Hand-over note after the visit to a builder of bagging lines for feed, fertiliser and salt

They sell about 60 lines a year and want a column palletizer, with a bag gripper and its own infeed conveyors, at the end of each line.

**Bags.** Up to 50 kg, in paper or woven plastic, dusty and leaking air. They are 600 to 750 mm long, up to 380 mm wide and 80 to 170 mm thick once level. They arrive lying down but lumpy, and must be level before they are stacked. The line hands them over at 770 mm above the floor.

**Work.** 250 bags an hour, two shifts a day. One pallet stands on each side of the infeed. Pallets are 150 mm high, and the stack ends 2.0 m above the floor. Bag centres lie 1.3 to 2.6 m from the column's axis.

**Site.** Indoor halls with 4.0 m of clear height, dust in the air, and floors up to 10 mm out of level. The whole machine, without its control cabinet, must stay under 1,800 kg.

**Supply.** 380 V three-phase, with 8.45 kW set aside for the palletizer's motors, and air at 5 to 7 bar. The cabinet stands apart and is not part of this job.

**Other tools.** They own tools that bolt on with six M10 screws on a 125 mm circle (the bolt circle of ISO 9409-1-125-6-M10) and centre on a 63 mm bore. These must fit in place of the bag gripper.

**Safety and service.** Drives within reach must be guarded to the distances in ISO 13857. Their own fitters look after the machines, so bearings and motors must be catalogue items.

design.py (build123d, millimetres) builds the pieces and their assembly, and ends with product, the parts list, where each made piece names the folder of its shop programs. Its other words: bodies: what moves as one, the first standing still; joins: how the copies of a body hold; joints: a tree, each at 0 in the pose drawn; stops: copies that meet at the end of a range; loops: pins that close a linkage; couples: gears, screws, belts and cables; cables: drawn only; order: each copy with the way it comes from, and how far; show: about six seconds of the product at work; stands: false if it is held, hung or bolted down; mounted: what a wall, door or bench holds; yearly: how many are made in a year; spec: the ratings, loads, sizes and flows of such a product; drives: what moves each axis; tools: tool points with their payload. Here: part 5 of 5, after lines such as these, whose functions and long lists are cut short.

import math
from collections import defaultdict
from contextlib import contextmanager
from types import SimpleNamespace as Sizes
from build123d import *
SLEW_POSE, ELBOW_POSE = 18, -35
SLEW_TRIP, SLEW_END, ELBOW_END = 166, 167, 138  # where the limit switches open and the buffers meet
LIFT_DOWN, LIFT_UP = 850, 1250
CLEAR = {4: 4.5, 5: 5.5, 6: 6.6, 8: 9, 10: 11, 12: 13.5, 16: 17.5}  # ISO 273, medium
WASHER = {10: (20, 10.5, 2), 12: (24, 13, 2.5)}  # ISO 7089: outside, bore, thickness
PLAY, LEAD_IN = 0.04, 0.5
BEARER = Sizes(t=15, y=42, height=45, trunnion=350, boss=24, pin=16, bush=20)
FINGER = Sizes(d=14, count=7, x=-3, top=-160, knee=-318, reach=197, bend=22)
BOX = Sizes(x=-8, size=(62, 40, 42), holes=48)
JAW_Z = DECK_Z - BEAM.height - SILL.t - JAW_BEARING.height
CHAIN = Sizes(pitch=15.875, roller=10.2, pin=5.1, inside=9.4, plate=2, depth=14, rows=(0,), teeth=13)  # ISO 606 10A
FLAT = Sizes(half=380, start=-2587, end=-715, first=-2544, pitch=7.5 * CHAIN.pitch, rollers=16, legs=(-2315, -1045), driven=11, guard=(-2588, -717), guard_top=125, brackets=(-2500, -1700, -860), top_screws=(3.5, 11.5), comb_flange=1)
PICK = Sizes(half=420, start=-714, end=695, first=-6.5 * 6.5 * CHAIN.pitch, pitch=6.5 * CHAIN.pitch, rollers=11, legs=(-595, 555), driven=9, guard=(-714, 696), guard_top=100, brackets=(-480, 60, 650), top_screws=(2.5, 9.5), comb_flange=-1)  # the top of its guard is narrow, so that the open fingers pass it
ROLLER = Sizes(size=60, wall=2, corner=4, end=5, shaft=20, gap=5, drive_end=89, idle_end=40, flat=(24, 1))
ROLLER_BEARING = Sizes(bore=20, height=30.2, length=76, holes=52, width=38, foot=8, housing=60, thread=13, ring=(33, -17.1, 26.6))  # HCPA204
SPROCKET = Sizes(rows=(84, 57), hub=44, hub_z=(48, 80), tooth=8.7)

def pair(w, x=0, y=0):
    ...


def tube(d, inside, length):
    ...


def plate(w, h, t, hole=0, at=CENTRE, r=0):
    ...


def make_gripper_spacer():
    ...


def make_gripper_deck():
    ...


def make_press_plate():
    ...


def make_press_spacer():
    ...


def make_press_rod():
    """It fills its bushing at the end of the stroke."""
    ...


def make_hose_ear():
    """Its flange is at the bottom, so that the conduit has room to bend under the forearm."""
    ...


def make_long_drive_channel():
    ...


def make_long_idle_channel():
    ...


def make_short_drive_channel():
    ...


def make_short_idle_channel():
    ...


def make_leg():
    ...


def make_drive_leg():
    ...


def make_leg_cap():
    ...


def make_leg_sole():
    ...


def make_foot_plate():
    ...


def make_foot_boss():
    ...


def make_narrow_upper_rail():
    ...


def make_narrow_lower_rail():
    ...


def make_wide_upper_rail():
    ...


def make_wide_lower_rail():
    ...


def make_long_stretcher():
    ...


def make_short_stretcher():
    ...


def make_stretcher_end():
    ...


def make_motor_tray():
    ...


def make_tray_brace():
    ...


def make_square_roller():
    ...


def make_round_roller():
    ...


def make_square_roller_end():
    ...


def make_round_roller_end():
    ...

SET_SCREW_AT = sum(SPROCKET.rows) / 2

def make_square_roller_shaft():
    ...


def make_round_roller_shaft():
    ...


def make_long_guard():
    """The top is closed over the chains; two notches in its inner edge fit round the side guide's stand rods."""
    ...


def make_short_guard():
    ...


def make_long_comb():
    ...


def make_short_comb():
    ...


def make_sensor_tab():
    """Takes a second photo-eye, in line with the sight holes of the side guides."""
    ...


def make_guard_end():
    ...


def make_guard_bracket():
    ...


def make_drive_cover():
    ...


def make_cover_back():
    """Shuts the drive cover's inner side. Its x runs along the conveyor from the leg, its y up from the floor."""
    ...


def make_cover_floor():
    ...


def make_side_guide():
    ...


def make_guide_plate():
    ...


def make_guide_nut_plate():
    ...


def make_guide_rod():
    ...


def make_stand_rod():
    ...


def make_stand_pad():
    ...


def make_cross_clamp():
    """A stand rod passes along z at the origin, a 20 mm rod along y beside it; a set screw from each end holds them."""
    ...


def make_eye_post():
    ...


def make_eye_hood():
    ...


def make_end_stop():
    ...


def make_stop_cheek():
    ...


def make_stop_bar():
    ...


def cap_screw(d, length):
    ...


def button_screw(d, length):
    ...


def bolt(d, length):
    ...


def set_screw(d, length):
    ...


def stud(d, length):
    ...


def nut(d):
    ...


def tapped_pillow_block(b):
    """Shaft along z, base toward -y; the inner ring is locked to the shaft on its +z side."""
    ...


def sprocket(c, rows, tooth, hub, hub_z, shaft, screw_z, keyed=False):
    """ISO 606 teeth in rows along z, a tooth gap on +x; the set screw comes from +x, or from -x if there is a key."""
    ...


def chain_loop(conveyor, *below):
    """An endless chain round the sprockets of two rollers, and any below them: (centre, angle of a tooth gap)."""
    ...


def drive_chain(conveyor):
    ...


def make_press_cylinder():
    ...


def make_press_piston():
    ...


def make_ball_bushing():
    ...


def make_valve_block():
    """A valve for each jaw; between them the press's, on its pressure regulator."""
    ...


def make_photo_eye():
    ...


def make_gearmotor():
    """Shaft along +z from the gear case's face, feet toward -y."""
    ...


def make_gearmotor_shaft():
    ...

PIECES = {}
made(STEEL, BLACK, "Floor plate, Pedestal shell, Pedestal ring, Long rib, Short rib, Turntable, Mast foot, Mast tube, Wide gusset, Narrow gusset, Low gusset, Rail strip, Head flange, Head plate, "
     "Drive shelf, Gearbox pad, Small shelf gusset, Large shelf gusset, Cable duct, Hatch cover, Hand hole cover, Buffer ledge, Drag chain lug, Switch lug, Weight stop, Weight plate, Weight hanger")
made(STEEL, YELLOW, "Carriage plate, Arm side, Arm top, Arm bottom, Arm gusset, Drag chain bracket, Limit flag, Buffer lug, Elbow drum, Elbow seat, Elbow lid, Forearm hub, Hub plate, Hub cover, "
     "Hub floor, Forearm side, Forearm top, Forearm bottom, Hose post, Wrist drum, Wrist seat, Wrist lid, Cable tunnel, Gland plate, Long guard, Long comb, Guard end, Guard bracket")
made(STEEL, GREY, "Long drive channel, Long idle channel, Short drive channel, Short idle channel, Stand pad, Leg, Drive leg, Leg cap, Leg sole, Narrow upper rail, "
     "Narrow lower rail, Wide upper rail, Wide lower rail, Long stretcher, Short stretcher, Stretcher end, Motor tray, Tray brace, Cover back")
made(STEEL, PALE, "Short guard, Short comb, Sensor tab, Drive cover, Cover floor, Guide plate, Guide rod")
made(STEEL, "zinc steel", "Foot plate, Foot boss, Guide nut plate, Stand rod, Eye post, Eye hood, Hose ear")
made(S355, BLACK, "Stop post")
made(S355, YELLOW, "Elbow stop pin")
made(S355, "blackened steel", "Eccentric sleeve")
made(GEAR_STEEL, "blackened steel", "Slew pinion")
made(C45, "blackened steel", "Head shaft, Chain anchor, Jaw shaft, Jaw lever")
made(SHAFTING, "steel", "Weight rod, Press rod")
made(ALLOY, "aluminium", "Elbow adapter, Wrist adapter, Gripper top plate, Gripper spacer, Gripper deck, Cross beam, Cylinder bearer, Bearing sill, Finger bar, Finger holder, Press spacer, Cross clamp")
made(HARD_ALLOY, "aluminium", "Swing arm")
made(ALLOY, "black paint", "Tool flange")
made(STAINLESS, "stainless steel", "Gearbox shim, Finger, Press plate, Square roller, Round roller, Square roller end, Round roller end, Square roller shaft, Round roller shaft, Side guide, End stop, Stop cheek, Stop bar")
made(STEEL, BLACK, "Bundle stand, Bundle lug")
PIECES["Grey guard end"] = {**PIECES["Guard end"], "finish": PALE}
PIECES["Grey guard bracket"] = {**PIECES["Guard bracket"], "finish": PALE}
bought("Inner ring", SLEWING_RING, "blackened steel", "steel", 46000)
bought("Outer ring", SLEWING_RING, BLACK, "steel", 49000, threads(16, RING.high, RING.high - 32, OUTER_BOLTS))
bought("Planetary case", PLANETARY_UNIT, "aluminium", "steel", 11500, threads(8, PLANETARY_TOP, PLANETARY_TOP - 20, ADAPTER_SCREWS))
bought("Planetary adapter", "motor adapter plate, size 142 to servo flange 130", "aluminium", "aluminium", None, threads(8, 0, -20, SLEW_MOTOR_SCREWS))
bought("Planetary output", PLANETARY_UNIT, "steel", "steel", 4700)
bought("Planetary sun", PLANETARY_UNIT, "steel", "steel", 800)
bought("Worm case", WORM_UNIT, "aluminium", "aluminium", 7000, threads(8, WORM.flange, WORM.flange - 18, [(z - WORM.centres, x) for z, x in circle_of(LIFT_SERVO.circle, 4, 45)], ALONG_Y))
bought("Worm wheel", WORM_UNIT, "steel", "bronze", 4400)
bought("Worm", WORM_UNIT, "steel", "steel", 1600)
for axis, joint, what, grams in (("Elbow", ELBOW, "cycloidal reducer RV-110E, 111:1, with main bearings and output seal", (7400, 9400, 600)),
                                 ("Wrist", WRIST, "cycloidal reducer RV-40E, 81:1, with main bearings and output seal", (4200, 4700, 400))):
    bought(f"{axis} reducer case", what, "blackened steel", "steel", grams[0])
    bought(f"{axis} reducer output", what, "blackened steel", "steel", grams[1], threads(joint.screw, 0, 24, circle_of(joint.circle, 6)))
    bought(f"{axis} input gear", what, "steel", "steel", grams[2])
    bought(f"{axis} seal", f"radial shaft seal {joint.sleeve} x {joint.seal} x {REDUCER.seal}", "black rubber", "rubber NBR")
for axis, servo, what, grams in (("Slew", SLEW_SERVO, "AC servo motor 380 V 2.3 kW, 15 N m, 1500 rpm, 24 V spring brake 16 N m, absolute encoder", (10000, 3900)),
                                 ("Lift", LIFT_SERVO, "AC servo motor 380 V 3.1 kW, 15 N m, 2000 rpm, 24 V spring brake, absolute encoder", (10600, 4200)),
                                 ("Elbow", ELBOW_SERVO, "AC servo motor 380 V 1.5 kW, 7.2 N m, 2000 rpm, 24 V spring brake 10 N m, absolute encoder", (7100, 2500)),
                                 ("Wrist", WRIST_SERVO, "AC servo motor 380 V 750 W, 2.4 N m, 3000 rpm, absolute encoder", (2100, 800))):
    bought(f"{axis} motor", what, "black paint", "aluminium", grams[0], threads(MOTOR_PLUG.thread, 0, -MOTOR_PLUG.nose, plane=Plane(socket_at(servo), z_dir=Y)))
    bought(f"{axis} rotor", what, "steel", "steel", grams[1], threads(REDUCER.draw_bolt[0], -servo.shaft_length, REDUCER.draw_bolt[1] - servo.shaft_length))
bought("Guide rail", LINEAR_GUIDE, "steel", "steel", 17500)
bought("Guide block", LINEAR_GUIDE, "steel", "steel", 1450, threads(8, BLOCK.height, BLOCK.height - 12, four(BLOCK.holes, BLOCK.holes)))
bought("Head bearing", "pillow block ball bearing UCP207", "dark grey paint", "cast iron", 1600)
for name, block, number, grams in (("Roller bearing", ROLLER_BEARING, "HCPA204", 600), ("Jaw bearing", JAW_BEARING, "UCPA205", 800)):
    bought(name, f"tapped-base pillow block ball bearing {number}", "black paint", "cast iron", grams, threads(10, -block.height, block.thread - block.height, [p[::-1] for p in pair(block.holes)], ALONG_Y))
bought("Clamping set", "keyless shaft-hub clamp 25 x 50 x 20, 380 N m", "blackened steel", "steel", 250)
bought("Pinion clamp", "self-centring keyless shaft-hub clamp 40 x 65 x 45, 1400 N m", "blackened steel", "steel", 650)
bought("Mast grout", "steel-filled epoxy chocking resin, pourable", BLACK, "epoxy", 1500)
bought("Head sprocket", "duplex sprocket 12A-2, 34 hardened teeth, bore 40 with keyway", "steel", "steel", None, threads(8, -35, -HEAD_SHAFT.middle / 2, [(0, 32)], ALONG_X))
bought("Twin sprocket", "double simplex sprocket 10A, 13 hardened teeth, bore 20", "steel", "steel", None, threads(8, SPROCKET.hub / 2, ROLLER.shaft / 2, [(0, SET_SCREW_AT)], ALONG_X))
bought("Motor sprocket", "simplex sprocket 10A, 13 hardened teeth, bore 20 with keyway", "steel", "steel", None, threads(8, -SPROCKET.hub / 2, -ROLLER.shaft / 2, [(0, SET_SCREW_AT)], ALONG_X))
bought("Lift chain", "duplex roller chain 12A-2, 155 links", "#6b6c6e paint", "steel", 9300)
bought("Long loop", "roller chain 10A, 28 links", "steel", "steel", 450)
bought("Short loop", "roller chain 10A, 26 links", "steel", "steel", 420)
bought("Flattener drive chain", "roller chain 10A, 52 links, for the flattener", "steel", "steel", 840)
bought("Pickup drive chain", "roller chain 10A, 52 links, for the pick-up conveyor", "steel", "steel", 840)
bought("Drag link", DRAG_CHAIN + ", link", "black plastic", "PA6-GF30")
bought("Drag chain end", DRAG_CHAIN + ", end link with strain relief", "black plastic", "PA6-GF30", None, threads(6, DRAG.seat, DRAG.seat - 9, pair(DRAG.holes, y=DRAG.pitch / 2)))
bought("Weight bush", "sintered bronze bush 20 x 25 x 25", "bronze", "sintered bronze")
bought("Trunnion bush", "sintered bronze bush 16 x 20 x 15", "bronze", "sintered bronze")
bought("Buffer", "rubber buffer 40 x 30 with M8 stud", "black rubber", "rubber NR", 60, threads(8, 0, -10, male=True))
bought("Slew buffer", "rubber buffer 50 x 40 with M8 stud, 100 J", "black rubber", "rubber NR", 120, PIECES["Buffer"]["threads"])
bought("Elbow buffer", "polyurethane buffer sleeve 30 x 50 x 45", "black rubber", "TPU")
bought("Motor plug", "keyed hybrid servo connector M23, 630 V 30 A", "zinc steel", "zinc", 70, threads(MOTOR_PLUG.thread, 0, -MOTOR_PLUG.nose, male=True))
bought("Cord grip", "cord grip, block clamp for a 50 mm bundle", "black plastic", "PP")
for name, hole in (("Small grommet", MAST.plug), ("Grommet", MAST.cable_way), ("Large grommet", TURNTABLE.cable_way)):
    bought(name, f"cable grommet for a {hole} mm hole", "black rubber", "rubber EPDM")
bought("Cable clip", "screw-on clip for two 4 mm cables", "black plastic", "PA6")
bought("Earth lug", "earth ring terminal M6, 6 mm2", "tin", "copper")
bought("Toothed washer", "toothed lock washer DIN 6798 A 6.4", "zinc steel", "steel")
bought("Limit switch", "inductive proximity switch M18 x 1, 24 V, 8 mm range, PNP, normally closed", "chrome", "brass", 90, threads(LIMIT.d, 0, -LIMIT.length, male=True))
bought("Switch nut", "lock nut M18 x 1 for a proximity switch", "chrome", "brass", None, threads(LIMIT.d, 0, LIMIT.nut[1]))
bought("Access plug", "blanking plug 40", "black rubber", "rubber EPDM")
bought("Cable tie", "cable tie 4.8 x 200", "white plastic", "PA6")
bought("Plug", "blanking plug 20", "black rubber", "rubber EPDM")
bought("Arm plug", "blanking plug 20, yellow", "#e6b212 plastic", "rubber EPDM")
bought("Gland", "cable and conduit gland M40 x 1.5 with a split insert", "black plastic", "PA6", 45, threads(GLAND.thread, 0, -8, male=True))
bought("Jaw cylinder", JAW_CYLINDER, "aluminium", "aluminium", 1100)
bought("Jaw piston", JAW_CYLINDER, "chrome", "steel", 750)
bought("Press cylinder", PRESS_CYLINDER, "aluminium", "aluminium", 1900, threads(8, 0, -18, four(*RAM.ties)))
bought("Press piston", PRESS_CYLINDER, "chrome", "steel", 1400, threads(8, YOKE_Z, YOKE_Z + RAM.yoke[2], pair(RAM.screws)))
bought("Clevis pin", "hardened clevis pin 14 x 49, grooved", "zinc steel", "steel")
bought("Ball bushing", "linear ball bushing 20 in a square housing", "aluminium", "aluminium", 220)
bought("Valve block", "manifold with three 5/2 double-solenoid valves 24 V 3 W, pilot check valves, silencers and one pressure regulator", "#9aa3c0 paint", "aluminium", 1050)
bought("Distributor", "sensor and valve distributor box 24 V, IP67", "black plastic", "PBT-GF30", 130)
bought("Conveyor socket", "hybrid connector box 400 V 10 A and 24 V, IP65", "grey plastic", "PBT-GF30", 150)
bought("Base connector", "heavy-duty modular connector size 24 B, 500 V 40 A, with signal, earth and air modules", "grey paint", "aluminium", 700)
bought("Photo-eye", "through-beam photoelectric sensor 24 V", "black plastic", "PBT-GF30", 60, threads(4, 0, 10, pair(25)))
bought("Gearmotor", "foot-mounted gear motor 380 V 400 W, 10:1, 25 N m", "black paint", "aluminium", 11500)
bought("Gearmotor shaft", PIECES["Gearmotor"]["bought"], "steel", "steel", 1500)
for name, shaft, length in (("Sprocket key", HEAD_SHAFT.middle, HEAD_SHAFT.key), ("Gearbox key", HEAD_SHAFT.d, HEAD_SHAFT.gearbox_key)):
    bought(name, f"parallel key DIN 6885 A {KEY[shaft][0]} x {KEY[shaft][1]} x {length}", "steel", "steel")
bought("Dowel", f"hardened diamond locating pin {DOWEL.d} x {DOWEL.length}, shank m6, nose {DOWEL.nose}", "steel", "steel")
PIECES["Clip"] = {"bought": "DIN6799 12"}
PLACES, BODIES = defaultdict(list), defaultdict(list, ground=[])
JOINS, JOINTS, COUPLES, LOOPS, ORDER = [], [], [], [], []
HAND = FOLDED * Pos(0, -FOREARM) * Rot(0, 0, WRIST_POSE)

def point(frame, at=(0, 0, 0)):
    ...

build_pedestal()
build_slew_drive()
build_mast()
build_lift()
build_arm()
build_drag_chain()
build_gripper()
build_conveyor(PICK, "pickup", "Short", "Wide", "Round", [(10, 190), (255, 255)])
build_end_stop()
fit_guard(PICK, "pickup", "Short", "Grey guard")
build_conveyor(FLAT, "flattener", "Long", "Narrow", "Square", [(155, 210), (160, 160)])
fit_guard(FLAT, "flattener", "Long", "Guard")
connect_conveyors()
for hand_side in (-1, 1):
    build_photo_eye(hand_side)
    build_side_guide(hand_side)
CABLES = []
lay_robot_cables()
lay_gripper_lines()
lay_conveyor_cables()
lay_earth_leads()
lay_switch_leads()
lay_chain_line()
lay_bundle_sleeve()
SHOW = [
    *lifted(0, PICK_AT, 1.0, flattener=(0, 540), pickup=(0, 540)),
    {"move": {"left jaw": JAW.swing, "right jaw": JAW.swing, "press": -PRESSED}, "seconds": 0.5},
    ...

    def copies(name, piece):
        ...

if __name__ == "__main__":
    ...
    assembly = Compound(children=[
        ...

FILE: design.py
        *copies("Trunnion bush", tube(BEARER.bush + PLAY, BEARER.pin, BEARER.t)),  # Trunnion bush
        *copies("Gripper deck", make_gripper_deck()),  # Gripper deck
        *copies("Press cylinder", make_press_cylinder()),  # Press cylinder
        *copies("Press piston", make_press_piston()),  # Press piston
        *copies("Ball bushing", make_ball_bushing()),  # Ball bushing
        *copies("Press plate", make_press_plate()),  # Press plate
        *copies("Press rod", make_press_rod()),  # Press rod
        *copies("Press spacer", make_press_spacer()),  # Press spacer
        *copies("Valve block", make_valve_block()),  # Valve block
        *copies("Hose ear", make_hose_ear()),  # Hose ear
        *copies("Distributor", plate(*BOX.size, CLEAR[5], pair(BOX.holes), r=5)),  # Distributor
        *copies("Gripper spacer", make_gripper_spacer()),  # Gripper spacer
        *copies("Leg", make_leg()),  # Leg
        *copies("Leg sole", make_leg_sole()),  # Leg sole
        *copies("Leg cap", make_leg_cap()),  # Leg cap
        *copies("Wide lower rail", make_wide_lower_rail()),  # Wide lower rail
        *copies("Wide upper rail", make_wide_upper_rail()),  # Wide upper rail
        *copies("Foot plate", make_foot_plate()),  # Foot plate
        *copies("Foot boss", make_foot_boss()),  # Foot boss
        *copies("Drive leg", make_drive_leg()),  # Drive leg
        *copies("Motor tray", make_motor_tray()),  # Motor tray
        *copies("Tray brace", make_tray_brace()),  # Tray brace
        *copies("Short stretcher", make_short_stretcher()),  # Short stretcher
        *copies("Stretcher end", make_stretcher_end()),  # Stretcher end
        *copies("Short drive channel", make_short_drive_channel()),  # Short drive channel
        *copies("Stand pad", make_stand_pad()),  # Stand pad
        *copies("Stand rod", make_stand_rod()),  # Stand rod
        *copies("Short idle channel", make_short_idle_channel()),  # Short idle channel
        *copies("Round roller shaft", make_round_roller_shaft()),  # Round roller shaft
        *copies("Round roller end", make_round_roller_end()),  # Round roller end
        *copies("Round roller", make_round_roller()),  # Round roller
        *copies("Roller bearing", tapped_pillow_block(ROLLER_BEARING)),  # Roller bearing
        *copies("Twin sprocket", sprocket(CHAIN, SPROCKET.rows, SPROCKET.tooth, SPROCKET.hub, (SPROCKET.hub_z[0], ROLLER.drive_end), ROLLER.shaft, SET_SCREW_AT)),  # Twin sprocket
        *copies("Gearmotor", make_gearmotor()),  # Gearmotor
        *copies("Gearmotor shaft", make_gearmotor_shaft()),  # Gearmotor shaft
        *copies("Motor sprocket", sprocket(CHAIN, SPROCKET.rows[1:], SPROCKET.tooth, SPROCKET.hub, SPROCKET.hub_z, ROLLER.shaft, SET_SCREW_AT, keyed=True)),  # Motor sprocket
        *copies("Pickup drive chain", drive_chain(PICK)),  # Pickup drive chain
        *copies("Short loop", chain_loop(PICK)),  # Short loop
        *copies("Stop bar", make_stop_bar()),  # Stop bar
        *copies("Stop cheek", make_stop_cheek()),  # Stop cheek
        *copies("End stop", make_end_stop()),  # End stop
        *copies("Drive cover", make_drive_cover()),  # Drive cover
        *copies("Grey guard bracket", make_guard_bracket()),  # Grey guard bracket
        *copies("Cover floor", make_cover_floor()),  # Cover floor
        *copies("Cover back", make_cover_back()),  # Cover back
        *copies("Short comb", make_short_comb()),  # Short comb
        *copies("Short guard", make_short_guard()),  # Short guard
        *copies("Grey guard end", make_guard_end()),  # Grey guard end
        *copies("Narrow lower rail", make_narrow_lower_rail()),  # Narrow lower rail
        *copies("Narrow upper rail", make_narrow_upper_rail()),  # Narrow upper rail
        *copies("Long stretcher", make_long_stretcher()),  # Long stretcher
        *copies("Long drive channel", make_long_drive_channel()),  # Long drive channel
        *copies("Long idle channel", make_long_idle_channel()),  # Long idle channel
        *copies("Square roller shaft", make_square_roller_shaft()),  # Square roller shaft
        *copies("Square roller end", make_square_roller_end()),  # Square roller end
        *copies("Square roller", make_square_roller()),  # Square roller
        *copies("Flattener drive chain", drive_chain(FLAT)),  # Flattener drive chain
        *copies("Long loop", chain_loop(FLAT)),  # Long loop
        *copies("Long guard", make_long_guard()),  # Long guard
        *copies("Long comb", make_long_comb()),  # Long comb
        *copies("Sensor tab", make_sensor_tab()),  # Sensor tab
        *copies("Guard bracket", make_guard_bracket()),  # Guard bracket
        *copies("Guard end", make_guard_end()),  # Guard end
        *copies("Conveyor socket", plate(*BOX.size, CLEAR[5], pair(BOX.holes), r=5)),  # Conveyor socket
        *copies("Cross clamp", make_cross_clamp()),  # Cross clamp
        *copies("Eye post", make_eye_post()),  # Eye post
        *copies("Eye hood", make_eye_hood()),  # Eye hood
        *copies("Photo-eye", make_photo_eye()),  # Photo-eye
        *copies("Side guide", make_side_guide()),  # Side guide
        *copies("Guide nut plate", make_guide_nut_plate()),  # Guide nut plate
        *copies("Guide rod", make_guide_rod()),  # Guide rod
        *copies("Guide plate", make_guide_plate()),  # Guide plate
        *copies("Bolt M6x12", bolt(6, 12)),  # Bolt M6x12
        *copies("Bolt M8x25", bolt(8, 25)),  # Bolt M8x25
        *copies("Bolt M10x16", bolt(10, 16)),  # Bolt M10x16
        *copies("Bolt M10x25", bolt(10, 25)),  # Bolt M10x25
        *copies("Bolt M10x35", bolt(10, 35)),  # Bolt M10x35
        *copies("Bolt M12x40", bolt(12, 40)),  # Bolt M12x40
        *copies("Bolt M12x65", bolt(12, 65)),  # Bolt M12x65
        *copies("Bolt M16x70", bolt(16, 70)),  # Bolt M16x70
        *copies("Bolt M16x90", bolt(16, 90)),  # Bolt M16x90
        *copies("Button screw M6x12", button_screw(6, 12)),  # Button screw M6x12
        *copies("Button screw M6x16", button_screw(6, 16)),  # Button screw M6x16
        *copies("Button screw M8x16", button_screw(8, 16)),  # Button screw M8x16
        *copies("Button screw M8x45", button_screw(8, 45)),  # Button screw M8x45
        *copies("Cap screw M4x10", cap_screw(4, 10)),  # Cap screw M4x10
        *copies("Cap screw M5x10", cap_screw(5, 10)),  # Cap screw M5x10
        *copies("Cap screw M5x50", cap_screw(5, 50)),  # Cap screw M5x50
        *copies("Cap screw M5x55", cap_screw(5, 55)),  # Cap screw M5x55
        *copies("Cap screw M6x16", cap_screw(6, 16)),  # Cap screw M6x16
        *copies("Cap screw M6x25", cap_screw(6, 25)),  # Cap screw M6x25
        *copies("Cap screw M6x30", cap_screw(6, 30)),  # Cap screw M6x30
        *copies("Cap screw M6x55", cap_screw(6, 55)),  # Cap screw M6x55
        *copies("Cap screw M6x110", cap_screw(6, 110)),  # Cap screw M6x110
        *copies("Cap screw M8x20", cap_screw(8, 20)),  # Cap screw M8x20
        *copies("Cap screw M8x25", cap_screw(8, 25)),  # Cap screw M8x25
        *copies("Cap screw M8x30", cap_screw(8, 30)),  # Cap screw M8x30
        *copies("Cap screw M8x35", cap_screw(8, 35)),  # Cap screw M8x35
        *copies("Cap screw M8x55", cap_screw(8, 55)),  # Cap screw M8x55
        *copies("Cap screw M8x60", cap_screw(8, 60)),  # Cap screw M8x60
        *copies("Cap screw M10x25", cap_screw(10, 25)),  # Cap screw M10x25
        *copies("Cap screw M10x35", cap_screw(10, 35)),  # Cap screw M10x35
        *copies("Cap screw M10x45", cap_screw(10, 45)),  # Cap screw M10x45
        *copies("Cap screw M10x80", cap_screw(10, 80)),  # Cap screw M10x80
        *copies("Cap screw M12x35", cap_screw(12, 35)),  # Cap screw M12x35
        *copies("Cap screw M12x40", cap_screw(12, 40)),  # Cap screw M12x40
        *copies("Cap screw M12x50", cap_screw(12, 50)),  # Cap screw M12x50
        *copies("Nut M5", nut(5)),  # Nut M5
        *copies("Nut M6", nut(6)),  # Nut M6
        *copies("Nut M8", nut(8)),  # Nut M8
        *copies("Nut M10", nut(10)),  # Nut M10
        *copies("Nut M12", nut(12)),  # Nut M12
        *copies("Nut M16", nut(16)),  # Nut M16
        *copies("Set screw M8x12", set_screw(8, 12)),  # Set screw M8x12
        *copies("Set screw M12x25", set_screw(12, 25)),  # Set screw M12x25
        *copies("Set screw M16x55", set_screw(16, 55)),  # Set screw M16x55
        *copies("Stud M16x160", stud(16, 160)),  # Stud M16x160
        *copies("Stud M16x510", stud(16, 510)),  # Stud M16x510
        *copies("Washer M10", tube(*WASHER[10])),  # Washer M10
        *copies("Washer M12", tube(*WASHER[12])),  # Washer M12
    ])

product = {
    "name": "Single-column bag palletizer with finger gripper and infeed conveyors",
    "yearly": 60,
    "pieces": PIECES,
    "bodies": BODIES,
    # Every screw but those that are set by hand takes medium threadlocker, which is no join here
    "joins": JOINS,
    "joints": sorted(JOINTS, key=lambda j: ([*("slew", "lift", "elbow", "wrist"), j["name"]]).index(j["name"])),
    "couples": COUPLES,
    "loops": LOOPS,
    # The lift's limit switches open about 40 before its buffers meet; the buffers of slew and elbow stand beyond their working ranges
    "stops": [
        {"joint": "lift", "at": -LIFT_DOWN, "between": ["Carriage plate-1", "Buffer-1"]},
        {"joint": "lift", "at": LIFT_UP, "between": ["Buffer-3", "Head flange-1"]},
        {"joint": "slew", "at": -SLEW_END - SLEW_POSE, "between": ["Turntable-1", "Slew buffer-1"]},
        {"joint": "slew", "at": SLEW_END - SLEW_POSE, "between": ["Turntable-1", "Slew buffer-2"]},
        {"joint": "elbow", "at": -ELBOW_END - ELBOW_POSE, "between": ["Elbow buffer-1", "Arm side-1"]},
        {"joint": "elbow", "at": ELBOW_END - ELBOW_POSE, "between": ["Elbow buffer-1", "Arm side-2"]},
    ],
    "drives": [
        # 15 N m x 35 x 86 / 23 x 0.9; the drive's torque limit keeps the peak, 722 N m and 13.4 kN at the pinion, within the gearbox's.
        # Mesh and gearbox leave 1 mm of play each way at full reach. The brake gives 2100 N m, more than the cycle's own ramps.
        {"joint": "slew", "by": ["Slew motor-1", "Slew rotor-1"], "rated": 1760, "peak": 2700, "speed": 68, "brake": True},
        # 15 N m x 30 x 0.76 on a sprocket of 103 mm radius, the peak limited likewise; the counterweight takes 1.7 kN besides
        {"joint": "lift", "by": ["Lift motor-1", "Lift rotor-1"], "rated": 3300, "peak": 4900, "speed": 715, "brake": True},
        # 7.2 N m x 111 x 0.8, and 2.4 N m x 81 x 0.8
        {"joint": "elbow", "by": ["Elbow motor-1", "Elbow rotor-1"], "rated": 635, "peak": 1900, "speed": 108, "brake": True},
        {"joint": "wrist", "by": ["Wrist motor-1", "Wrist rotor-1"], "rated": 155, "peak": 460, "speed": 222},
        # The rod side of 63 mm pistons at 5 and 7 bar; the levers are 98 mm at the ends of their swing
        {"joint": "left jaw", "by": ["Jaw cylinder-1", "Jaw piston-1"], "rated": 135, "peak": 190, "speed": 120},
        {"joint": "right jaw", "by": ["Jaw cylinder-2", "Jaw piston-2"], "rated": 135, "peak": 190, "speed": 120},
        {"joint": "press", "by": ["Press cylinder-1", "Press piston-1"], "rated": 240, "peak": 320, "speed": 200},
        {"joint": "pickup", "by": ["Gearmotor-1", "Gearmotor shaft-1"], "rated": 25, "peak": 38, "speed": 840},
        {"joint": "flattener", "by": ["Gearmotor-2", "Gearmotor shaft-2"], "rated": 25, "peak": 38, "speed": 840},
    ],
    "tools": [{"on": "Gripper deck-1", "at": point(HAND, (0, 0, JAW_Z + FINGER.knee + 77)), "payload_kg": 50}],
    # Supply, all from the cabinet, which is left out with the cell's fence: 380 V 3-phase behind an isolator and a 25 A breaker to four servo drives
    # and two inverters, each with its own breaker and overload trip; 24 V behind a 5 A fuse; filtered air at 5 to 7 bar.
    # Stop buttons and gate work a safety relay: all six drives brake, then lose their torque; the valves stay as they are.
    # The spring brakes of slew, lift and elbow drop then, and on any trip, open limit switch or loss of mains; the wrist's drive shorts its windings.
    # From the base connector, torsion-rated hybrid cables with power, encoder pairs, and an earth core that also bonds the link under its motor:
    #   1 slew drive, 4 x 1.5 mm2, 6 A, 9 A peak; 2 lift drive, 4 x 2.5 mm2, 8 A, 12 A peak; 3 elbow drive, 4 x 1 mm2, 4 A, 12 A peak,
    #   each with a pair for its drive's 24 V 1 A brake output; 4 wrist drive, 4 x 0.75 mm2, 2 A, 6 A peak;
    #   5 the distributor: 24 V 1 A, six valve outputs, six reed switch inputs; 6 air to the valve block;
    #   9 and 10 the lift's limit switches, to inputs of its drive.
    # These eight, the polyurethane air tube too, are robot grade for 180 degrees of twist a metre each way. They take the slew in one free span,
    # from the cord grip on the axis in the pedestal to the one in the mast, and branch only above that; 1 comes back down the duct to its motor.
    # On the gripper: 11, 12, 14, 15 air to both ends of the jaw cylinders; 13, 16 their reed switches; 17 raises the press, 18 lowers it; 19 the valve coils.
    # From the conveyor socket: 20 and 21 inverter to gearmotor, 4 x 1 mm2, 1.2 A each, 24 V, to one input.
    # 24 to 26 earth the pedestal and both conveyors, 6 mm2, on faces that are masked from the coat.
    # 27 and 28 the slew's limit switches, from the base connector to inputs of its drive; 29 the press's two reed switches, to the distributor.
    "cables": CABLES,
    "order": ORDER,
    "show": SHOW,
    "stands": False,
    "mounted": ["Floor plate-1", *[f"Foot plate-{k + 1}" for k in range(len(PLACES["Foot plate"]))]],
    "spec": {"grams": 1760000, "volts": 380, "watts": 8450},
}
